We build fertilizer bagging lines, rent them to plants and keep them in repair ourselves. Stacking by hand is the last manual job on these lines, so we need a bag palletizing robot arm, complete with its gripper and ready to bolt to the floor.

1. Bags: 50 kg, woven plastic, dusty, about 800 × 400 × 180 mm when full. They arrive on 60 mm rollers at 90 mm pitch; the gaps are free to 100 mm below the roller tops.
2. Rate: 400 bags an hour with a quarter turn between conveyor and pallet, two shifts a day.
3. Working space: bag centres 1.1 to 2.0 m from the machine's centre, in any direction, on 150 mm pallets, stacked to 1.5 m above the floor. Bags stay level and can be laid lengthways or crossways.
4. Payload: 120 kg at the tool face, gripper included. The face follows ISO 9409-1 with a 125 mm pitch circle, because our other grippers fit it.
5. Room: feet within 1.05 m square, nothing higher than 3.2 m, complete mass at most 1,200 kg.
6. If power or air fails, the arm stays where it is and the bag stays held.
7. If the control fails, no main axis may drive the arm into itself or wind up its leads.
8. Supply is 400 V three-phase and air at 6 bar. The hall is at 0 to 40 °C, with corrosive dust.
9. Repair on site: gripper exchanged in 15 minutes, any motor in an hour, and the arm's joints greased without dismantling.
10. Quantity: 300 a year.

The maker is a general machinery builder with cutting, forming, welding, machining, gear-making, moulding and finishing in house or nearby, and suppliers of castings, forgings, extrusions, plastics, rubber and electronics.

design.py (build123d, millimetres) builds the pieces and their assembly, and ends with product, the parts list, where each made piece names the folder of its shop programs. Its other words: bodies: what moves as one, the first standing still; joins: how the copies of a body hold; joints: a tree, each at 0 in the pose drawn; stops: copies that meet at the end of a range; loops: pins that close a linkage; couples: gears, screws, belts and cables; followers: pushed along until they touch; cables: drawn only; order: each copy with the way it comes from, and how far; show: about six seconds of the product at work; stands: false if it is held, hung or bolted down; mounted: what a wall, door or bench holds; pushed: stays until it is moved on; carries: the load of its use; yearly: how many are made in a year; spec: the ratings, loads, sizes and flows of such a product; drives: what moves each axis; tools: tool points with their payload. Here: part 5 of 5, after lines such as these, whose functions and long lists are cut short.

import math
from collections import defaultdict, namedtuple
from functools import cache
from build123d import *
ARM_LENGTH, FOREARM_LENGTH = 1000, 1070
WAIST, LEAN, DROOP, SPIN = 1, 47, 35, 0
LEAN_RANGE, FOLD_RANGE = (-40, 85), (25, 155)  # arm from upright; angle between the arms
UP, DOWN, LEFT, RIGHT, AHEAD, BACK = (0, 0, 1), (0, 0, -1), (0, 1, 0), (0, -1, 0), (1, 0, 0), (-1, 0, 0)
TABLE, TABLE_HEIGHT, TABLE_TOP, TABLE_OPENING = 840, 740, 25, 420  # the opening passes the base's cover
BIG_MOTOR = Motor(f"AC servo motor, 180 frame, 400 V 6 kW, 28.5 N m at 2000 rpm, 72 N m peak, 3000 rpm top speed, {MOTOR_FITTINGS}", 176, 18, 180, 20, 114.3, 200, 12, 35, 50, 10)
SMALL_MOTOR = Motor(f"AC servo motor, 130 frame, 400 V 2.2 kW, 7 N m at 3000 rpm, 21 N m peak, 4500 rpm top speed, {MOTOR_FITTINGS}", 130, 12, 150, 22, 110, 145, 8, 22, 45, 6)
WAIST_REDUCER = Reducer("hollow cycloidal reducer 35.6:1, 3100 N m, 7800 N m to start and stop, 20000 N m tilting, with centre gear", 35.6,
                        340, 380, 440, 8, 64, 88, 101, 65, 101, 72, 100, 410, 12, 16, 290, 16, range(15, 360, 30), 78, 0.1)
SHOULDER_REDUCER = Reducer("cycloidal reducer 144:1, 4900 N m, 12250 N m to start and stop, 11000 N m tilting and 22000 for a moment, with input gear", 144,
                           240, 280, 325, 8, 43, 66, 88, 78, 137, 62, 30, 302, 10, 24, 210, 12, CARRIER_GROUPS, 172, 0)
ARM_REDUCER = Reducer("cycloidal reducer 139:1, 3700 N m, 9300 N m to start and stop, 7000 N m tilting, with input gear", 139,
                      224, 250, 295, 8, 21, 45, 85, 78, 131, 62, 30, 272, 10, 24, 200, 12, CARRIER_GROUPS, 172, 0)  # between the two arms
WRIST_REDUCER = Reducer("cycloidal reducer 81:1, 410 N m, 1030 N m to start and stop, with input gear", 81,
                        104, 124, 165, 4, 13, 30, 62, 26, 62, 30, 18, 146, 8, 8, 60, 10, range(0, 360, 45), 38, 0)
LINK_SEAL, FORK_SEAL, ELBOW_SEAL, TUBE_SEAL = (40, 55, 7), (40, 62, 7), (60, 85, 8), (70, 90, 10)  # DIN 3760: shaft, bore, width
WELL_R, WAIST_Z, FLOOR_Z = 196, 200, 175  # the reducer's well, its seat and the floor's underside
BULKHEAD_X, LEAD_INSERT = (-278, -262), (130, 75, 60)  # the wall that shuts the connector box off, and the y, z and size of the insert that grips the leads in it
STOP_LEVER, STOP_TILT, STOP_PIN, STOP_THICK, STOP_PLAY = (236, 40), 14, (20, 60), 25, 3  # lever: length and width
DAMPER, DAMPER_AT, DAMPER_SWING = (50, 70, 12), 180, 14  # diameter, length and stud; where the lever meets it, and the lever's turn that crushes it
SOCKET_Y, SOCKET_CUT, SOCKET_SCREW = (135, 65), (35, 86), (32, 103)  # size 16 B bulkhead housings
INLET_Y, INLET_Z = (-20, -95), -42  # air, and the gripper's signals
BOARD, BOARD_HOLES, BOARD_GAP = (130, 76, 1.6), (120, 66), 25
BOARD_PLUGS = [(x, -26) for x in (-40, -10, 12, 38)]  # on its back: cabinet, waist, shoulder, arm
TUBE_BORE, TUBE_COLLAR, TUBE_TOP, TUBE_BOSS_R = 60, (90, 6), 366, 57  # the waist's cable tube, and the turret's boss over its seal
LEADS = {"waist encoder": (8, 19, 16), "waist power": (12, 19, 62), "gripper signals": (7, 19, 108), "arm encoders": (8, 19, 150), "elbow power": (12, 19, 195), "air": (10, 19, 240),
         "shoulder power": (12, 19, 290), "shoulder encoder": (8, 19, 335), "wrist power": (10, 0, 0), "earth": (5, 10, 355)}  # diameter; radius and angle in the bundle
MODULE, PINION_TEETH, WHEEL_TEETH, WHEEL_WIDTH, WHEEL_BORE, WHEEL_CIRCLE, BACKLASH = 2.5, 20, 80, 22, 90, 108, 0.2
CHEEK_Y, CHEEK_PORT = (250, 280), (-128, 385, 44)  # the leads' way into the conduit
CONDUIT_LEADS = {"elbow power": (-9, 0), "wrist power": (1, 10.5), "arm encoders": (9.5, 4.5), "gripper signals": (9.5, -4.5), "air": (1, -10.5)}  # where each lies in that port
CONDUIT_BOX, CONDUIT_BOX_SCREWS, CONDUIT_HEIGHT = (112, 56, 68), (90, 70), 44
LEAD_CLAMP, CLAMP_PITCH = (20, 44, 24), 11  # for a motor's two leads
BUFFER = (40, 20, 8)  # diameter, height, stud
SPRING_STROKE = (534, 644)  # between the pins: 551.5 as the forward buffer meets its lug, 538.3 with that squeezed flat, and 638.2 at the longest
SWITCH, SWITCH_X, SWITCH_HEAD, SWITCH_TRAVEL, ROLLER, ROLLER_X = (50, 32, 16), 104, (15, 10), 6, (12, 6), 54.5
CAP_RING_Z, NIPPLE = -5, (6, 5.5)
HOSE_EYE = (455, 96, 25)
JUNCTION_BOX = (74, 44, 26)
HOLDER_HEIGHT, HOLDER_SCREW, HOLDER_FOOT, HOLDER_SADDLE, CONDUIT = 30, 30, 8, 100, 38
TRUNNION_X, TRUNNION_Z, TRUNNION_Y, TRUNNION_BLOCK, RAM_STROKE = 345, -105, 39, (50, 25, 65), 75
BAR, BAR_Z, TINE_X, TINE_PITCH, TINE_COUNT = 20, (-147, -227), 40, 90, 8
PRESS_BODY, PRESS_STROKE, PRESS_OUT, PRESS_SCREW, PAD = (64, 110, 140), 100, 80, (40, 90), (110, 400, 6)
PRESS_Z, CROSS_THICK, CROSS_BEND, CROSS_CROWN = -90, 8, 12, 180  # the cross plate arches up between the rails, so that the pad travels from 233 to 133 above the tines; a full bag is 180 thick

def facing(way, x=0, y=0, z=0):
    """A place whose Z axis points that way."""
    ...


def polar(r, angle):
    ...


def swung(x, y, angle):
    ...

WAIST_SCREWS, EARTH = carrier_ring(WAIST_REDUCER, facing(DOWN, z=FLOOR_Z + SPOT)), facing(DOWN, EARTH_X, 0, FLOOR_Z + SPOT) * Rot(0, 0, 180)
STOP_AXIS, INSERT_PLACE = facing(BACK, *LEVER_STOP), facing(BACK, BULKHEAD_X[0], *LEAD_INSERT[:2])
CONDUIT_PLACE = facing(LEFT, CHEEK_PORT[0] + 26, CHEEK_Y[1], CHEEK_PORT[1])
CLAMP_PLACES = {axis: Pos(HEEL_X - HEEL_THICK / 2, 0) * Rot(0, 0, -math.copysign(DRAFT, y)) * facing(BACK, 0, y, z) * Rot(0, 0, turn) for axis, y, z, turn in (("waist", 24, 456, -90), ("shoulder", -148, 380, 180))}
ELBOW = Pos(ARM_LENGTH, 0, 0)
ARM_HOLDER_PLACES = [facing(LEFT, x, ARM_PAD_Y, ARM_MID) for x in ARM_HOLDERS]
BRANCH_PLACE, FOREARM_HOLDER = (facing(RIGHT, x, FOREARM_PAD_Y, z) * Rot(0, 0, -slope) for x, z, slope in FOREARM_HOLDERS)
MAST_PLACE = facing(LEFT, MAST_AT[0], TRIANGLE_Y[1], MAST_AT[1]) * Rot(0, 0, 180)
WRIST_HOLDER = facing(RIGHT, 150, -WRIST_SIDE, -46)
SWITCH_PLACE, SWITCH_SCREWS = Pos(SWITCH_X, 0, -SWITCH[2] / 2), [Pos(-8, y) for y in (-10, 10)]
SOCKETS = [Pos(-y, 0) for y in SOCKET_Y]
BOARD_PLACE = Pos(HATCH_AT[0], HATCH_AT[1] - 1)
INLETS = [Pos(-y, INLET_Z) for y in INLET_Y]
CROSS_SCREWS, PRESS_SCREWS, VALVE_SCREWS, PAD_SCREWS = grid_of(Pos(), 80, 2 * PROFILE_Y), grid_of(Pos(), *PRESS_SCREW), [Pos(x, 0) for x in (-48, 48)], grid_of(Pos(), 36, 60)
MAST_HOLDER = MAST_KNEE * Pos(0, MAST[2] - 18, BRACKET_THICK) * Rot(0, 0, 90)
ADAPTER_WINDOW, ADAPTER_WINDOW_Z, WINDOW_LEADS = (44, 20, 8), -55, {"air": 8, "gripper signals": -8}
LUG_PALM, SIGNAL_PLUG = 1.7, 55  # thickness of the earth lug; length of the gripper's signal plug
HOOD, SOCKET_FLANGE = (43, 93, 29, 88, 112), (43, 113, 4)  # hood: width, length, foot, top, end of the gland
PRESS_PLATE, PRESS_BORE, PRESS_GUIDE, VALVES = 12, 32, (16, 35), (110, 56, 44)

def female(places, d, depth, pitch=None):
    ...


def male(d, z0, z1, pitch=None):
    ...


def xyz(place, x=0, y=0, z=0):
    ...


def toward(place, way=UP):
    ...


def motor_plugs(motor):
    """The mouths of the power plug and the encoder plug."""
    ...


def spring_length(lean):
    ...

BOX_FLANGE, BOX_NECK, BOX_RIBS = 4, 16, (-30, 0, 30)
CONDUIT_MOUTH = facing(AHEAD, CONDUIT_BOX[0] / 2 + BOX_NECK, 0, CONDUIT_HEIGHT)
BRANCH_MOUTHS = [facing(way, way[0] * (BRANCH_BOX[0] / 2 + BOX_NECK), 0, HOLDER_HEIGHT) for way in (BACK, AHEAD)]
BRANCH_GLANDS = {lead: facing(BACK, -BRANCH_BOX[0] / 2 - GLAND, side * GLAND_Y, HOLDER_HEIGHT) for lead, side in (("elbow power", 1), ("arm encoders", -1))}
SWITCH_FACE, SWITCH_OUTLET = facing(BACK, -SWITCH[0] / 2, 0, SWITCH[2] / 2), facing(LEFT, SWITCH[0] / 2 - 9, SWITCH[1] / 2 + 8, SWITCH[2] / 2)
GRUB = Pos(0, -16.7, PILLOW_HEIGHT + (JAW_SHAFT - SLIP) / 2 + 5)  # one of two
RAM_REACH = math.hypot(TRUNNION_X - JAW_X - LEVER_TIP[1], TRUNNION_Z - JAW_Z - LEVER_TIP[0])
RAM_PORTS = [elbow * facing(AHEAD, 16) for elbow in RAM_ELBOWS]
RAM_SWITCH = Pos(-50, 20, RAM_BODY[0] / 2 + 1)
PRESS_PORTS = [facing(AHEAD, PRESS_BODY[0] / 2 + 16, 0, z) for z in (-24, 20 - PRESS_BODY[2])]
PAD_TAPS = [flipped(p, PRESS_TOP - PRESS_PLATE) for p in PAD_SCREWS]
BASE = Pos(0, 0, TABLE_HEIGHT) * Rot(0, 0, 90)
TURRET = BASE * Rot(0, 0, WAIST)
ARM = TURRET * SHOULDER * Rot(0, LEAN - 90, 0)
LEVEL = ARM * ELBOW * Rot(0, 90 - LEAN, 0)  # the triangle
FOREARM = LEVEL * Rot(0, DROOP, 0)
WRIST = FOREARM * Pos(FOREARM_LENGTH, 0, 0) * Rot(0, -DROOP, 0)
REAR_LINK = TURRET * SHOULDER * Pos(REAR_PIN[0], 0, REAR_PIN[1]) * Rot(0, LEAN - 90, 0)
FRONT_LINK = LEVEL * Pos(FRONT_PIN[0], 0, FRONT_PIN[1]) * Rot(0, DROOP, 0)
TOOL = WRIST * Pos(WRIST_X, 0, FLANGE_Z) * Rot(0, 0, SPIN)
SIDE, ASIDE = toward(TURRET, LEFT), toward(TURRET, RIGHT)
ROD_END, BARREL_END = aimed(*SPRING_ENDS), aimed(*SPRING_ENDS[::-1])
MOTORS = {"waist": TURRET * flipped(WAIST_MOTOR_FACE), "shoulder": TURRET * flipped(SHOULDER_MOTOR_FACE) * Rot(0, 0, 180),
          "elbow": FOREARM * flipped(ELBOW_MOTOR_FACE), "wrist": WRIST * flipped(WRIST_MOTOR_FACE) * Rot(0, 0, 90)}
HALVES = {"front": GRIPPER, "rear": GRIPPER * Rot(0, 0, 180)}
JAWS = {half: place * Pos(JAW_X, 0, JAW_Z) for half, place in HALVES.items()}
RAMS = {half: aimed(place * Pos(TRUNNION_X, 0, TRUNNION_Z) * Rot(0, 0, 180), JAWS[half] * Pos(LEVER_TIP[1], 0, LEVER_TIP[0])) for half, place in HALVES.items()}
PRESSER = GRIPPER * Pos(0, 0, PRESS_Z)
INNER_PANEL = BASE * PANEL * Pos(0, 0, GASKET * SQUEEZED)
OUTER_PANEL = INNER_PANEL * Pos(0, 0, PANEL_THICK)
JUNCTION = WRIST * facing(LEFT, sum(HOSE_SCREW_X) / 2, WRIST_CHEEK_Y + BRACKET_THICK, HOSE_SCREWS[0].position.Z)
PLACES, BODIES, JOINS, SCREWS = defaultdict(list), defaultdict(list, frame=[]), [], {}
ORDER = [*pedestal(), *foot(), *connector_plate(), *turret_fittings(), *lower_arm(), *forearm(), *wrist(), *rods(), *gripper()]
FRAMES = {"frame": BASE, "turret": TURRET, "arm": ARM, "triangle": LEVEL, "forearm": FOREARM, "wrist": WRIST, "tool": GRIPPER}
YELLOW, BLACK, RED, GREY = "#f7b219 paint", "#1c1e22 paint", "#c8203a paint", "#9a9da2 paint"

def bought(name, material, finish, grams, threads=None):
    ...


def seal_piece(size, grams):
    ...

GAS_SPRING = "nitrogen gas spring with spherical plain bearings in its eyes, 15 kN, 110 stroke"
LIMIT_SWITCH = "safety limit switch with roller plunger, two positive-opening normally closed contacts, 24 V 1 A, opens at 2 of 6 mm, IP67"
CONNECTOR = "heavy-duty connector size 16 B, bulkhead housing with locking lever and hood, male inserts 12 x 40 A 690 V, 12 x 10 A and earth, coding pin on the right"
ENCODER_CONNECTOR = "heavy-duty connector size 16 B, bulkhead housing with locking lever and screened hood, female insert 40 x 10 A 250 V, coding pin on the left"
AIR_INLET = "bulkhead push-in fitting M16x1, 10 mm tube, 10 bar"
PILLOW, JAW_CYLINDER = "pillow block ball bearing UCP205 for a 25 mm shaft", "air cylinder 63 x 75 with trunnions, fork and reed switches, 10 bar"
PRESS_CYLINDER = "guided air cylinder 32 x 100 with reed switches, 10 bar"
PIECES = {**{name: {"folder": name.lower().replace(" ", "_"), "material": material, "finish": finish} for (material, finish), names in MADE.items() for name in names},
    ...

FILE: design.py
          "Link seal": seal_piece(LINK_SEAL, 17), "Fork seal": seal_piece(FORK_SEAL, 25), "Elbow seal": seal_piece(ELBOW_SEAL, 36), "Tube seal": seal_piece(TUBE_SEAL, 55),
          "Gas spring rod": bought(GAS_SPRING, "steel", "chrome", 4600), "Gas spring barrel": bought(GAS_SPRING, "steel", BLACK, 8500),
          "Eye bolt": bought("eye bolt DIN580 M16, 700 kg, steel C15E, zinc-plated", "forged steel C15E", "zinc steel", 273, male(16, -27, 0)),
          "Grease plug": bought("taper screw plug DIN906 M10x1, steel, hexagon socket 5", "mild steel S235", "zinc steel", 4, male(10, 0, -8, 1)),
          "Buffer": bought("rubber stop buffer 40 x 20, stud M8 x 12", "rubber", "black rubber", 55, male(BUFFER[2], 0, -12)),
          "Stop damper": bought("single-use emergency stop crush damper 50 x 70, 3200 J over 45 mm, 80 kN at most, stud M12 x 12", "steel", "zinc steel", 400, male(DAMPER[2], 0, -12)),
          "Grease nipple": bought("grease nipple DIN71412 A M6x1, steel, zinc-plated", "mild steel S235", "zinc steel", 3, male(NIPPLE[0], 0, -NIPPLE[1])),
          "Conduit holder": bought("conduit holder for 38 mm corrugated conduit, two M6", "PA6", "black plastic", 45), "Conduit saddle": bought("conduit holder with a 100 mm saddle for 38 mm corrugated conduit, two M6", "PA6", "black plastic", 95),
          "Tube grommet": bought("rubber edge grommet for a 60 mm tube", "rubber", "black rubber", 10), "Hose grommet": bought("rubber grommet for a 25 mm hole in 8 mm plate", "rubber", "black rubber", 5),
          "Cheek grommet": bought("slit rubber multiple cable grommet, 44 mm, for five leads", "rubber", "black rubber", 48), "Window insert": bought("slit rubber cable grommet 44 x 20, for two leads", "rubber", "black rubber", 13),
          "Tube insert": bought("slit rubber multiple cable grommet, 60 mm, for ten leads", "rubber", "black rubber", 52),
          "Lead clamp": bought("twin cable clamp for 12 and 8 mm, one M6", "PA6", "black plastic", 20),
          "Conduit box": bought("flanged elbow box for 38 mm corrugated conduit, four M6", "PA6", "black plastic", 120),
          "Branch box": bought("die-cast branch box, IP65, with two sockets for 38 mm corrugated conduit, cable glands M20 and M16 and screened terminals for two encoders, four M6", "aluminium", BLACK, 380),
          "Junction box": bought("die-cast junction box with 17 terminals, 30 V 1.5 A, IP65", "aluminium", BLACK, 160),
          "Overtravel switch": bought(LIMIT_SWITCH, "zinc", BLACK, 120), "Overtravel plunger": bought(LIMIT_SWITCH, "stainless steel", "stainless steel", 20),
          "Earth lug": bought("bare ring terminal 6 mm2 for M6, protective earth", "copper", "tin-plated copper", 3),
          "Signal socket": bought("circular panel connector M12 A, 17 pins, 30 V 1.5 A, front mounting M16x1.5", "brass", "nickel", 25, [*male(16, 0, -15, 1.5), *female([Pos(0, 0, 4)], 12, 9, 1)]),
          "Signal socket nut": bought("panel nut M16x1.5", "brass", "nickel", 3, female([Pos(0, 0, 3)], 16, 3, 1.5)),
          "Signal plug": bought("circular plug M12 A, 17 pins, 30 V 1.5 A", "PA6", "black plastic", 25, male(12, 4, -5, 1)),
          "Rail cap": bought("end cap for 40 x 80 profile", "PA6", "black plastic", 15),
          "Socket": bought(CONNECTOR, "aluminium", GREY, 260), "Plug hood": bought(CONNECTOR, "aluminium", GREY, 380),
          "Encoder socket": bought(ENCODER_CONNECTOR, "aluminium", GREY, 240), "Encoder hood": bought(ENCODER_CONNECTOR, "aluminium", GREY, 360),
          "Air inlet": bought(AIR_INLET, "brass", "nickel", 36, male(16, 0, -16, 1)), "Air inlet nut": bought("panel nut M16x1", "brass", "nickel", 5, female([Pos(0, 0, 5)], 16, 5, 1)),
          "Standoff": bought("brass spacer 25 long, tapped M3 at both ends", "brass", "brass", 5, female([facing(DOWN), Pos(0, 0, BOARD_GAP)], 3, 8)),
          "Lug dowel": {"bought": "ISO2338 10x30"}, "Tool dowel": {"bought": "ISO2338 10x30"}, "Stop pin": {"bought": "ISO2338 20x60"},
          "Set screw": {"bought": "ISO4026 M6x12"}, "Grub screw": {"bought": "ISO4026 M6x5"},
          "Washer": {"bought": "ISO7089 M10"}, "Nut": {"bought": "ISO7040 M10"},
          "Slot nut": bought("sliding nut M8 for an 8 mm profile groove", "mild steel", "zinc steel", 13, female([Pos(0, 0, 1.2)], 8, 7.6)),
          "Key": bought("square-ended parallel key DIN6885 B 8 x 7 x 20, steel C45", "steel C45", "bright steel", 9),

          "Fork pin": bought("shoulder screw 12 x 40, M10, ISO 7379, 12.9", "alloy steel 12.9", "blackened steel", 58, male(10, -3, -16)),
          "Trunnion bush": bought("flanged composite bush 16 x 18 x 17, flange 24", "mild steel strip with sintered bronze and PTFE lining", "tin-plated steel", 8),
          "Lever bush": bought("wrapped composite bush 12 x 14 x 15", "mild steel strip with sintered bronze and PTFE lining", "tin-plated steel", 4),
          "Pillow block": bought(PILLOW, "cast iron", BLACK, 610), "Pillow block ring": bought(PILLOW, "bearing steel 100Cr6", "bright steel", 190, female([GRUB * Pos(0, 0, -0.7)], 6, 4.3)),
          "Jaw cylinder": bought(JAW_CYLINDER, "aluminium", "anodised aluminium", 1300), "Jaw ram": bought(JAW_CYLINDER, "steel", "chrome", 700),
          "Press cylinder": bought(PRESS_CYLINDER, "aluminium", "anodised aluminium", 1900, female(PRESS_SCREWS, 8, 18)), "Press slide": bought(PRESS_CYLINDER, "steel", "bright steel", 1100, female(PAD_TAPS, 6, PRESS_PLATE)),
          "Valve block": bought("valve block, three bistable 5/2 solenoid valves 24 V 2 W and a check valve at the inlet, 10 bar", "aluminium", "#303236 plastic", 520)}


def hinge(name, on, moves, place, axis=SIDE, **more):
    return {"name": name, "type": "hinge", "on": on, "moves": moves, "at": xyz(place), "axis": list(axis), **more}


def slide(name, on, moves, place, axis, low, high):
    return {"name": name, "type": "slide", "on": on, "moves": moves, "at": xyz(place), "axis": toward(place, axis), "range": [round(low, 2), round(high, 2)]}


def loop(first, second, place, axis=SIDE):
    return {"between": [first, second], "at": xyz(place), "axis": axis}


def unit(follows, drive, ratio, *between):
    return {"follows": follows, "drive": drive, "ratio": ratio, "between": list(between), "unit": True}


def drive(joint, size, k, rated, peak, speed):
    return {"joint": joint, "by": [f"{size} motor stator-{k}", f"{size} motor rotor-{k}"], "rated": rated, "peak": peak, "speed": speed, "brake": True}


def on(body, x, y, z, way=None):
    """A station of a cable, in its body's own coordinates."""
    return [body, xyz(FRAMES[body], x, y, z), way and toward(FRAMES[body], Vector(way).normalized())]


def into(body, place, way=DOWN, **shift):
    """A station at a plug or holder."""
    return [body, xyz(place, **shift), toward(place, way)]


def cable(d, finish, *stations):
    for before, station, after in zip(stations, stations[1:], stations[2:]):
        station[2] = station[2] or [round(v, 4) for v in ((Vector(after[1]) - Vector(station[1])).normalized() + (Vector(station[1]) - Vector(before[1])).normalized()).normalized()]
    return {"d": d, "finish": finish, "through": list(stations)}


def held(body, place, x=0):
    return into(body, FRAMES[body] * place, AHEAD, x=x, z=HOLDER_HEIGHT)


def at_branch(mouth, way, z=0):
    return into("forearm", FOREARM * BRANCH_PLACE * mouth, way, z=z)


def motor_end(axis, body, k):
    return into(body, MOTORS[axis] * motor_plugs(SMALL_MOTOR if axis == "wrist" else BIG_MOTOR)[k])


# The leads are gripped only by the insert in the base's bulkhead and by the clamps and the cheek's grommet on the turret. Between these they lie loose, once round
# the base and up the tube: 1.5 m or more, so that the waist's 180 degrees twist them by 120 degrees a metre at most, and the loop pays out what the outer ones need.
SERVICE_LOOP = [(BULKHEAD_X[0] - 3, LEAD_INSERT[0], 0), (BULKHEAD_X[1], LEAD_INSERT[0], 0), (10, LEAD_INSERT[0], 0), (150, -10, -90), (10, -150, 180), (-90, -150, 180), (-165, -75, 90), (-90, 0, 0)]  # x, y, heading


def in_base(lead):
    u, v = polar(*LEADS[lead][1:])
    return [on("frame", *(Vector(x, y) + Vector(swung(0, v, heading)) + Vector(0, 0, LEAD_INSERT[1] - u)), (*polar(1, heading), 0)) for x, y, heading in SERVICE_LOOP]


def inner_lead(lead, finish, start, *stations):
    """From the connector box through the insert, round the service loop and up the cable tube."""
    u, v = polar(*LEADS[lead][1:])
    return cable(LEADS[lead][0], finish, *start, *in_base(lead), on("frame", u, v, FLOOR_Z - 10, UP), on("turret", u, v, TUBE_TOP - 10, UP), *stations)


def clamped(axis, k):
    return [into("turret", TURRET * CLAMP_PLACES[axis], AHEAD, x=end * LEAD_CLAMP[0] / 2, y=(1 - 2 * k) * CLAMP_PITCH, z=LEAD_CLAMP[2] / 2) for end in (-1, 1)]


def inside_socket(k, x, y):
    return into("frame", OUTER_PANEL * SOCKETS[k], x=x, y=y, z=-16)


def board_lead(k, way=DOWN):
    return into("frame", INNER_PANEL * BOARD_PLACE * Pos(*BOARD_PLUGS[k]), way, z=-BOARD_GAP - BOARD[2])


def to_conduit(lead):
    """Over the deck, through the cheek's grommet and the box, into the conduit."""
    x, z = CONDUIT_LEADS[lead]
    return [*(on("turret", CHEEK_PORT[0] + x, y, CHEEK_PORT[1] + z, LEFT) for y in (CHEEK_Y[0] - 20, CHEEK_Y[1])),
            on("turret", CHEEK_PORT[0] + CONDUIT_HEIGHT, CHEEK_Y[1] + CONDUIT_HEIGHT - x, CHEEK_PORT[1] + z, AHEAD), into("turret", TURRET * CONDUIT_PLACE * CONDUIT_MOUTH, UP, x=-z, y=-x)]


def at_junction(end, y, way):
    return into("wrist", JUNCTION, way, x=end * JUNCTION_BOX[0] / 2, y=y, z=JUNCTION_BOX[2] / 2)


def from_conduit(y, z):
    return into("wrist", WRIST * WRIST_HOLDER, AHEAD, x=13, y=z, z=HOLDER_HEIGHT - y)


def to_floor(start, y):
    return [start, on("frame", -660, y, -15, DOWN), on("frame", -600, y - 60, -420), on("frame", -720, y - 120, 15 - TABLE_HEIGHT, (-1, -0.3, 0)), on("frame", -900, y - 180, 15 - TABLE_HEIGHT, (-1, -0.3, 0))]


def gripper_hose(lead, z):
    """Through the eye of the bracket, in a free loop for the wrist's turn, and through the adapter's window to the valves."""
    x, eye, y = HOSE_EYE[0], HOSE_EYE[1] + z, WINDOW_LEADS[lead]
    return [on("wrist", x, 80, eye, LEFT), on("wrist", x, 140, eye, LEFT), on("wrist", 540, 390, 90 + z), on("tool", 300, 500 - y, 70), on("tool", 60 + y, 370, -50),
            on("tool", y, 200, ADAPTER_WINDOW_Z, RIGHT), on("tool", y, 90, ADAPTER_WINDOW_Z, RIGHT), on("tool", y, VALVES[1] / 2 - 2, ADAPTER_WINDOW_Z, RIGHT)]


def valve_end(side, y, z=32):
    return on("tool", side * 40, y, PRESS_Z + CROSS_THICK + z, (side, 0, 0))


def to_ram(side, y, *stations):
    """From the valves, along between the rails."""
    return [valve_end(side, y), on("tool", side * 130, y, -54), *(on("tool", side * at[0], *at[1:]) for at in stations)]


# Electrics; the cabinet stands apart, with the fuses, and is left out.
#   400 V drive outputs, 12 A and 30 A at peak, with the four 24 V 1 A brake outputs and the thermal protectors in series: power lead, connector 1 (22 contacts and earth), then one cable to each motor; the elbow's and the wrist's run in the conduit, and the elbow's leaves it by a gland of the branch box.
#   Earth: the power lead's green-yellow core goes from connector 1 to a screw of its own in the base, and a core of each motor's cable earths that motor and the link that it is screwed to.
#   5 V 0.2 A and a serial pair for each encoder: signal lead, connector 2 (12 contacts; the other gender and coding), battery board, then likewise; the elbow's and the wrist's share one cable, which parts on the terminals of the forearm's branch box.
#   3.6 V 50 uA from two lithium cells on the battery board, each behind its diode and resistor, keep the encoders' turn counts while the cabinet is off.
#   24 V 0.5 A, six valve coils, six reed switches (the two jaws' in series) and the overtravel switch's two pairs, 16 of 17 cores: gripper lead, M12 socket, cable tube, conduit, junction box, valve block, and a lead to each cylinder.
#   Stop buttons, gate switch, enabling switch and the overtravel switch work both channels of the cabinet's safety relay, which cuts the drives and lets the brakes close.
#   Air at 6 bar: inlet, cable tube, conduit, valve block, and two tubes to each cylinder. The valves stay as they are set, and a check valve keeps the jaws shut if the air fails.
# The leads are drawn as far as the conduit's ends, and not inside it
DARK, AMBER, WHITE, GREEN = "black rubber", "#e8c24a plastic", "#eeeeea plastic", "#6fae2c plastic"
CABLES = [
    cable(CONDUIT, WHITE, into("turret", TURRET * CONDUIT_PLACE * CONDUIT_MOUTH, UP, z=-BOX_NECK), into("turret", TURRET * CONDUIT_PLACE * CONDUIT_MOUTH, UP), on("turret", 137, 378, 361), on("turret", 277, 434, 417),
          on("arm", 106, 428, -81), on("arm", 228, 317, -30), *(held("arm", place, side * HOLDER_SADDLE / 2) for place, side in zip(ARM_HOLDER_PLACES, (-1, 1))),
          on("arm", 867, 326, -22), on("triangle", 59, 429, 1), on("triangle", 136, 396, 122), held("triangle", MAST_PLACE * MAST_HOLDER),
          on("triangle", 190, 60, 380), on("triangle", 190, -90, 250), on("forearm", 130, -105, 150), *(at_branch(BRANCH_MOUTHS[0], DOWN, z) for z in (0, -BOX_NECK))),
    cable(CONDUIT, WHITE, *(at_branch(BRANCH_MOUTHS[1], UP, z) for z in (-BOX_NECK, 0)), held("forearm", FOREARM_HOLDER), on("forearm", 850, -110, -60), on("wrist", 17, -128, -56), into("wrist", WRIST * WRIST_HOLDER, AHEAD, x=13, z=HOLDER_HEIGHT)),
    cable(24, DARK, *to_floor(into("frame", OUTER_PANEL * SOCKETS[0], UP, z=HOOD[4]), SOCKET_Y[0])),
    cable(18, DARK, *to_floor(into("frame", OUTER_PANEL * SOCKETS[1], UP, z=HOOD[4]), SOCKET_Y[1])),
    *(cable(LEADS[lead][0], AMBER, *to_floor(into("frame", OUTER_PANEL * p, UP, z=z), y)) for lead, p, y, z in zip(("air", "gripper signals"), INLETS, INLET_Y, (18, SIGNAL_PLUG))),
    inner_lead("waist power", DARK, [inside_socket(0, 8, 0)], on("turret", 16, 20, 387), *clamped("waist", 0), on("turret", 16, 43, 545), motor_end("waist", "turret", 0)),
    inner_lead("shoulder power", DARK, [inside_socket(0, 8, -28)], on("turret", 20, -49, 405), *clamped("shoulder", 0), on("turret", 72, -253, 373), on("turret", 152, -234, 394), motor_end("shoulder", "turret", 0)),
    inner_lead("elbow power", DARK, [inside_socket(0, 8, 28)], on("turret", -47, 37, 414), *to_conduit("elbow power")),
    inner_lead("wrist power", DARK, [inside_socket(0, -8, 0)], on("turret", -35, 55, 416), *to_conduit("wrist power")),
    cable(LEADS["earth"][0], GREEN, inside_socket(0, -8, -28), *in_base("earth")[:2], on("frame", -180, 70, 115), into("frame", BASE * EARTH, (-0.8, 0, -0.6), x=18, z=2.75)),
    cable(8, DARK, inside_socket(1, 0, 0), on("frame", -372, 16, 108, RIGHT), board_lead(0, UP)),
    inner_lead("waist encoder", DARK, [board_lead(1), on("frame", -372, 50, 84, LEFT)], *clamped("waist", 1), on("turret", 16, 62, 570), motor_end("waist", "turret", 1)),
    inner_lead("shoulder encoder", DARK, [board_lead(2), on("frame", -360, 40, 85, LEFT)], on("turret", 32, -38, 395), *clamped("shoulder", 1), on("turret", 60, -204, 384), motor_end("shoulder", "turret", 1)),
    inner_lead("arm encoders", DARK, [board_lead(3), on("frame", -350, 40, 100, LEFT)], on("turret", -39, 59, 402), *to_conduit("arm encoders")),
    inner_lead("gripper signals", AMBER, [into("frame", OUTER_PANEL * INLETS[1], z=-15), on("frame", -346, 30, 56, LEFT)], on("turret", -23, 59, 396), *to_conduit("gripper signals")),
    inner_lead("air", AMBER, [into("frame", OUTER_PANEL * INLETS[0], z=-16), on("frame", -356, 50, 70, LEFT)], on("turret", -48, 20, 414), *to_conduit("air")),
    cable(12, DARK, at_branch(BRANCH_GLANDS["elbow power"], UP), on("forearm", 206, -114, 122), on("forearm", 161, -148, 131, (-1, -0.35, 0)), motor_end("elbow", "forearm", 0)),
    cable(8, DARK, at_branch(BRANCH_GLANDS["arm encoders"], UP), on("forearm", 192, -140, 70), on("forearm", 145, -200, 118, (-1, -0.4, 0)), motor_end("elbow", "forearm", 1)),
    cable(10, DARK, from_conduit(0, 9.5), on("wrist", 280, -129, -46), on("wrist", 324, -107, 4), motor_end("wrist", "wrist", 0)),
    cable(8, DARK, from_conduit(-9, 0), on("wrist", 285, -133, -46, AHEAD), on("wrist", 352, -112, 25, UP), motor_end("wrist", "wrist", 1)),
    cable(LEADS["air"][0], AMBER, from_conduit(0, -9.5), on("wrist", 295, -124, -56, AHEAD), on("wrist", 390, -70, 40), *gripper_hose("air", -4)),
    cable(LEADS["gripper signals"][0], AMBER, from_conduit(9, 0), on("wrist", 270, -115, -46, AHEAD), on("wrist", 345, 0, -55, LEFT), on("wrist", 335, 110, -46), at_junction(1, 10, BACK)),
    cable(LEADS["gripper signals"][0], AMBER, at_junction(1, -10, AHEAD), on("wrist", 345, 108, 45), on("wrist", 410, 38, 88), *gripper_hose("gripper signals", 5)),
    cable(5, DARK, into("wrist", WRIST * SWITCH_PLACE * SWITCH_OUTLET, UP), on("wrist", 156, 94, 27, LEFT), at_junction(-1, 0, AHEAD)),
    *(lead for half, side in (("front", 1), ("rear", -1)) for lead in (
        cable(6, DARK, *to_ram(side, 0, (230, 0, -60)), into(f"{half} cylinder", RAMS[half] * RAM_PORTS[0])),
        cable(6, DARK, *to_ram(side, side * 18, (250, side * 22, -60), (370, side * 24, -55)), into(f"{half} cylinder", RAMS[half] * RAM_PORTS[1])),
        cable(3, DARK, *to_ram(side, -side * 18, (250, -side * 20, -60), (345, -side * 20, -58)), into(f"{half} cylinder", RAMS[half] * RAM_SWITCH, BACK, x=10, z=-2)))),
    *(cable(6, DARK, valve_end(1, bend[1], 20), on("tool", *bend, DOWN), into("tool", PRESSER * port)) for port, bend in zip(PRESS_PORTS, ((90, -4, PRESS_Z + 2), (118, 4, PRESS_Z - 45)))),
    cable(3, DARK, valve_end(-1, 0, 20), on("tool", -80, 0, PRESS_Z), on("tool", -PRESS_BODY[0] / 2, 0, PRESS_Z - 40, AHEAD)),
]
SPRING_NOW = spring_length(LEAN)

product = {
    "name": "Four-axis bag palletizing robot",
    "yearly": 300,
    "pieces": PIECES,
    "bodies": dict(BODIES),
    "joins": JOINS,
    "joints": [hinge("waist", "frame", "turret", TURRET, UP, range=[-180 - WAIST, 180 - WAIST]),
               hinge("shoulder", "turret", "arm", ARM, range=[lean - LEAN for lean in LEAN_RANGE], after={"elbow": 35}),
               hinge("elbow", "arm", "forearm", FOREARM, range=[90 + LEAN - DROOP - fold for fold in FOLD_RANGE[::-1]]),
               hinge("wrist", "wrist", "tool", TOOL, UP, range=[-300 - SPIN, 300 - SPIN]),
               hinge("triangle", "arm", "triangle", LEVEL), hinge("rear rod", "turret", "rear rod", REAR_LINK),
               hinge("wrist pivot", "forearm", "wrist", WRIST), hinge("front rod", "triangle", "front rod", FRONT_LINK),
               hinge("spring swing", "turret", "spring rod", ROD_END), slide("spring stroke", "spring rod", "spring barrel", ROD_END, AHEAD, *(end - SPRING_NOW for end in SPRING_STROKE)),
               hinge("stop lever", "frame", "stop lever", BASE * STOP_AXIS, toward(BASE * STOP_AXIS), range=[0, 2 * STOP_TILT]), hinge("centre gear", "turret", "centre gear", TURRET, UP),
               *(hinge(f"{axis} rotor", body, f"{axis} rotor", MOTORS[axis], way) for axis, body, way in (("waist", "turret", UP), ("shoulder", "turret", SIDE), ("elbow", "forearm", SIDE), ("wrist", "wrist", UP))),
               *(joint for half in HALVES for joint in (hinge(f"{half} jaw", "tool", f"{half} jaw", JAWS[half], toward(JAWS[half], RIGHT)), hinge(f"{half} trunnion", "tool", f"{half} cylinder", RAMS[half], toward(RAMS[half], LEFT)),
                                                        slide(f"{half} ram", f"{half} cylinder", f"{half} ram", RAMS[half], AHEAD, 0, RAM_STROKE))),
               slide("presser", "tool", "presser", PRESSER, DOWN, -PRESS_OUT, PRESS_STROKE - PRESS_OUT), slide("plunger", "wrist", "plunger", WRIST * SWITCH_PLACE * SWITCH_FACE, DOWN, 0, SWITCH_TRAVEL)],
    "stops": [{"joint": "stop lever", "at": angle, "between": ["Stop lever-1", f"Stop damper-{k}"]} for k, angle in enumerate((0, 2 * STOP_TILT), 1)],
    "followers": [{"joint": "stop lever", "between": ["Stop lever-1", "Stop dog-1"], "pushed": True}, {"joint": "plunger", "between": ["Overtravel plunger-1", "Forearm-1"], "toward": -1}],
    "loops": [loop("rear rod", "triangle", REAR_LINK * ELBOW), loop("front rod", "wrist", FRONT_LINK * Pos(FOREARM_LENGTH, 0)), loop("spring barrel", "arm", BARREL_END),
              *(loop(f"{half} ram", f"{half} jaw", RAMS[half] * Pos(RAM_REACH, 0), toward(RAMS[half], LEFT)) for half in HALVES)],
    "couples": [unit("centre gear", "waist", -WAIST_REDUCER.ratio, "Centre gear-1", "Waist reducer carrier-1"),
                {"follows": "waist rotor", "drive": "centre gear", "ratio": -WHEEL_TEETH / PINION_TEETH, "between": ["Waist pinion-1", "Waist wheel-1"]},
                unit("shoulder rotor", "shoulder", 1 - SHOULDER_REDUCER.ratio, "Shoulder input gear-1", "Shoulder reducer case-1"),  # the case is the output, so the ratio is one less
                unit("elbow rotor", "elbow", -ARM_REDUCER.ratio, "Elbow input gear-1", "Arm reducer carrier-1"),
                unit("wrist rotor", "wrist", WRIST_REDUCER.ratio, "Wrist input gear-1", "Wrist reducer carrier-1")],
    # With 120 kg on the flange the shoulder bears up to 4,700 N m; the gas spring takes up to 1,800 at its charge alone, and leaves under 3,100 to the drive. The elbow bears 1,750.
    # At 80% the large motors give the joints 3,150 N m up to 84 degrees a second, and 7,950 at peak; 120 degrees a second is 2,860 rpm at most, with less torque. The wrist's gives 450, and runs at 4,050 rpm.
    "drives": [drive("waist", "Large", 1, 2900, 7800, 120), drive("shoulder", "Large", 2, 3100, 7800, 120), drive("elbow", "Large", 3, 3100, 7800, 120), drive("wrist", "Small", 1, 410, 1000, 300),
               *({"joint": f"{half} ram", "by": [f"Jaw cylinder-{k}", f"Jaw ram-{k}"], "rated": 1680, "peak": 1870, "speed": 250} for k, half in enumerate(HALVES, 1)),
               {"joint": "presser", "by": ["Press cylinder-1", "Press slide-1"], "rated": 360, "peak": 480, "speed": 300}],
    "tools": [{"on": "Tool flange-1", "at": xyz(TOOL), "payload_kg": 120}],
    "carries": [{"on": [f"Tine-{k + 1}" for k in range(2 * TINE_COUNT)], "newtons": 670}],  # a 50 kg bag, lifted briskly
    "cables": CABLES,
    "order": ORDER,
    "show": [{"move": {"shoulder": -40, "elbow": 12}, "seconds": 1}, {"move": {"waist": 75, "wrist": -75}, "seconds": 1.3}, {"move": {"shoulder": -4, "elbow": 14}, "seconds": 1},
             {"move": {"front ram": RAM_STROKE, "rear ram": RAM_STROKE}, "seconds": 0.5}, {"move": {"shoulder": -40, "elbow": 12, "presser": -PRESS_OUT}, "seconds": 0.8},
             {"move": {"waist": 0, "wrist": 0}, "seconds": 1.2}, {"move": {"shoulder": 0, "elbow": 0}, "seconds": 0.9}, {"move": {"front ram": 0, "rear ram": 0}, "seconds": 0.5}, {"move": {"presser": 0}, "seconds": 0.5}],
    "stands": False,  # the base's four pads are shimmed level on the pedestal's top, which stays as welded
    "mounted": [f"Pedestal foot-{k}" for k in range(1, 5)],
    "spec": {"grams": 1020000,  # an estimate: 700 kg for the arm, 270 for the pedestal and 50 for the gripper
             "volts": 400, "mates": [["Tool flange-1", "PCD 125"]]},
}
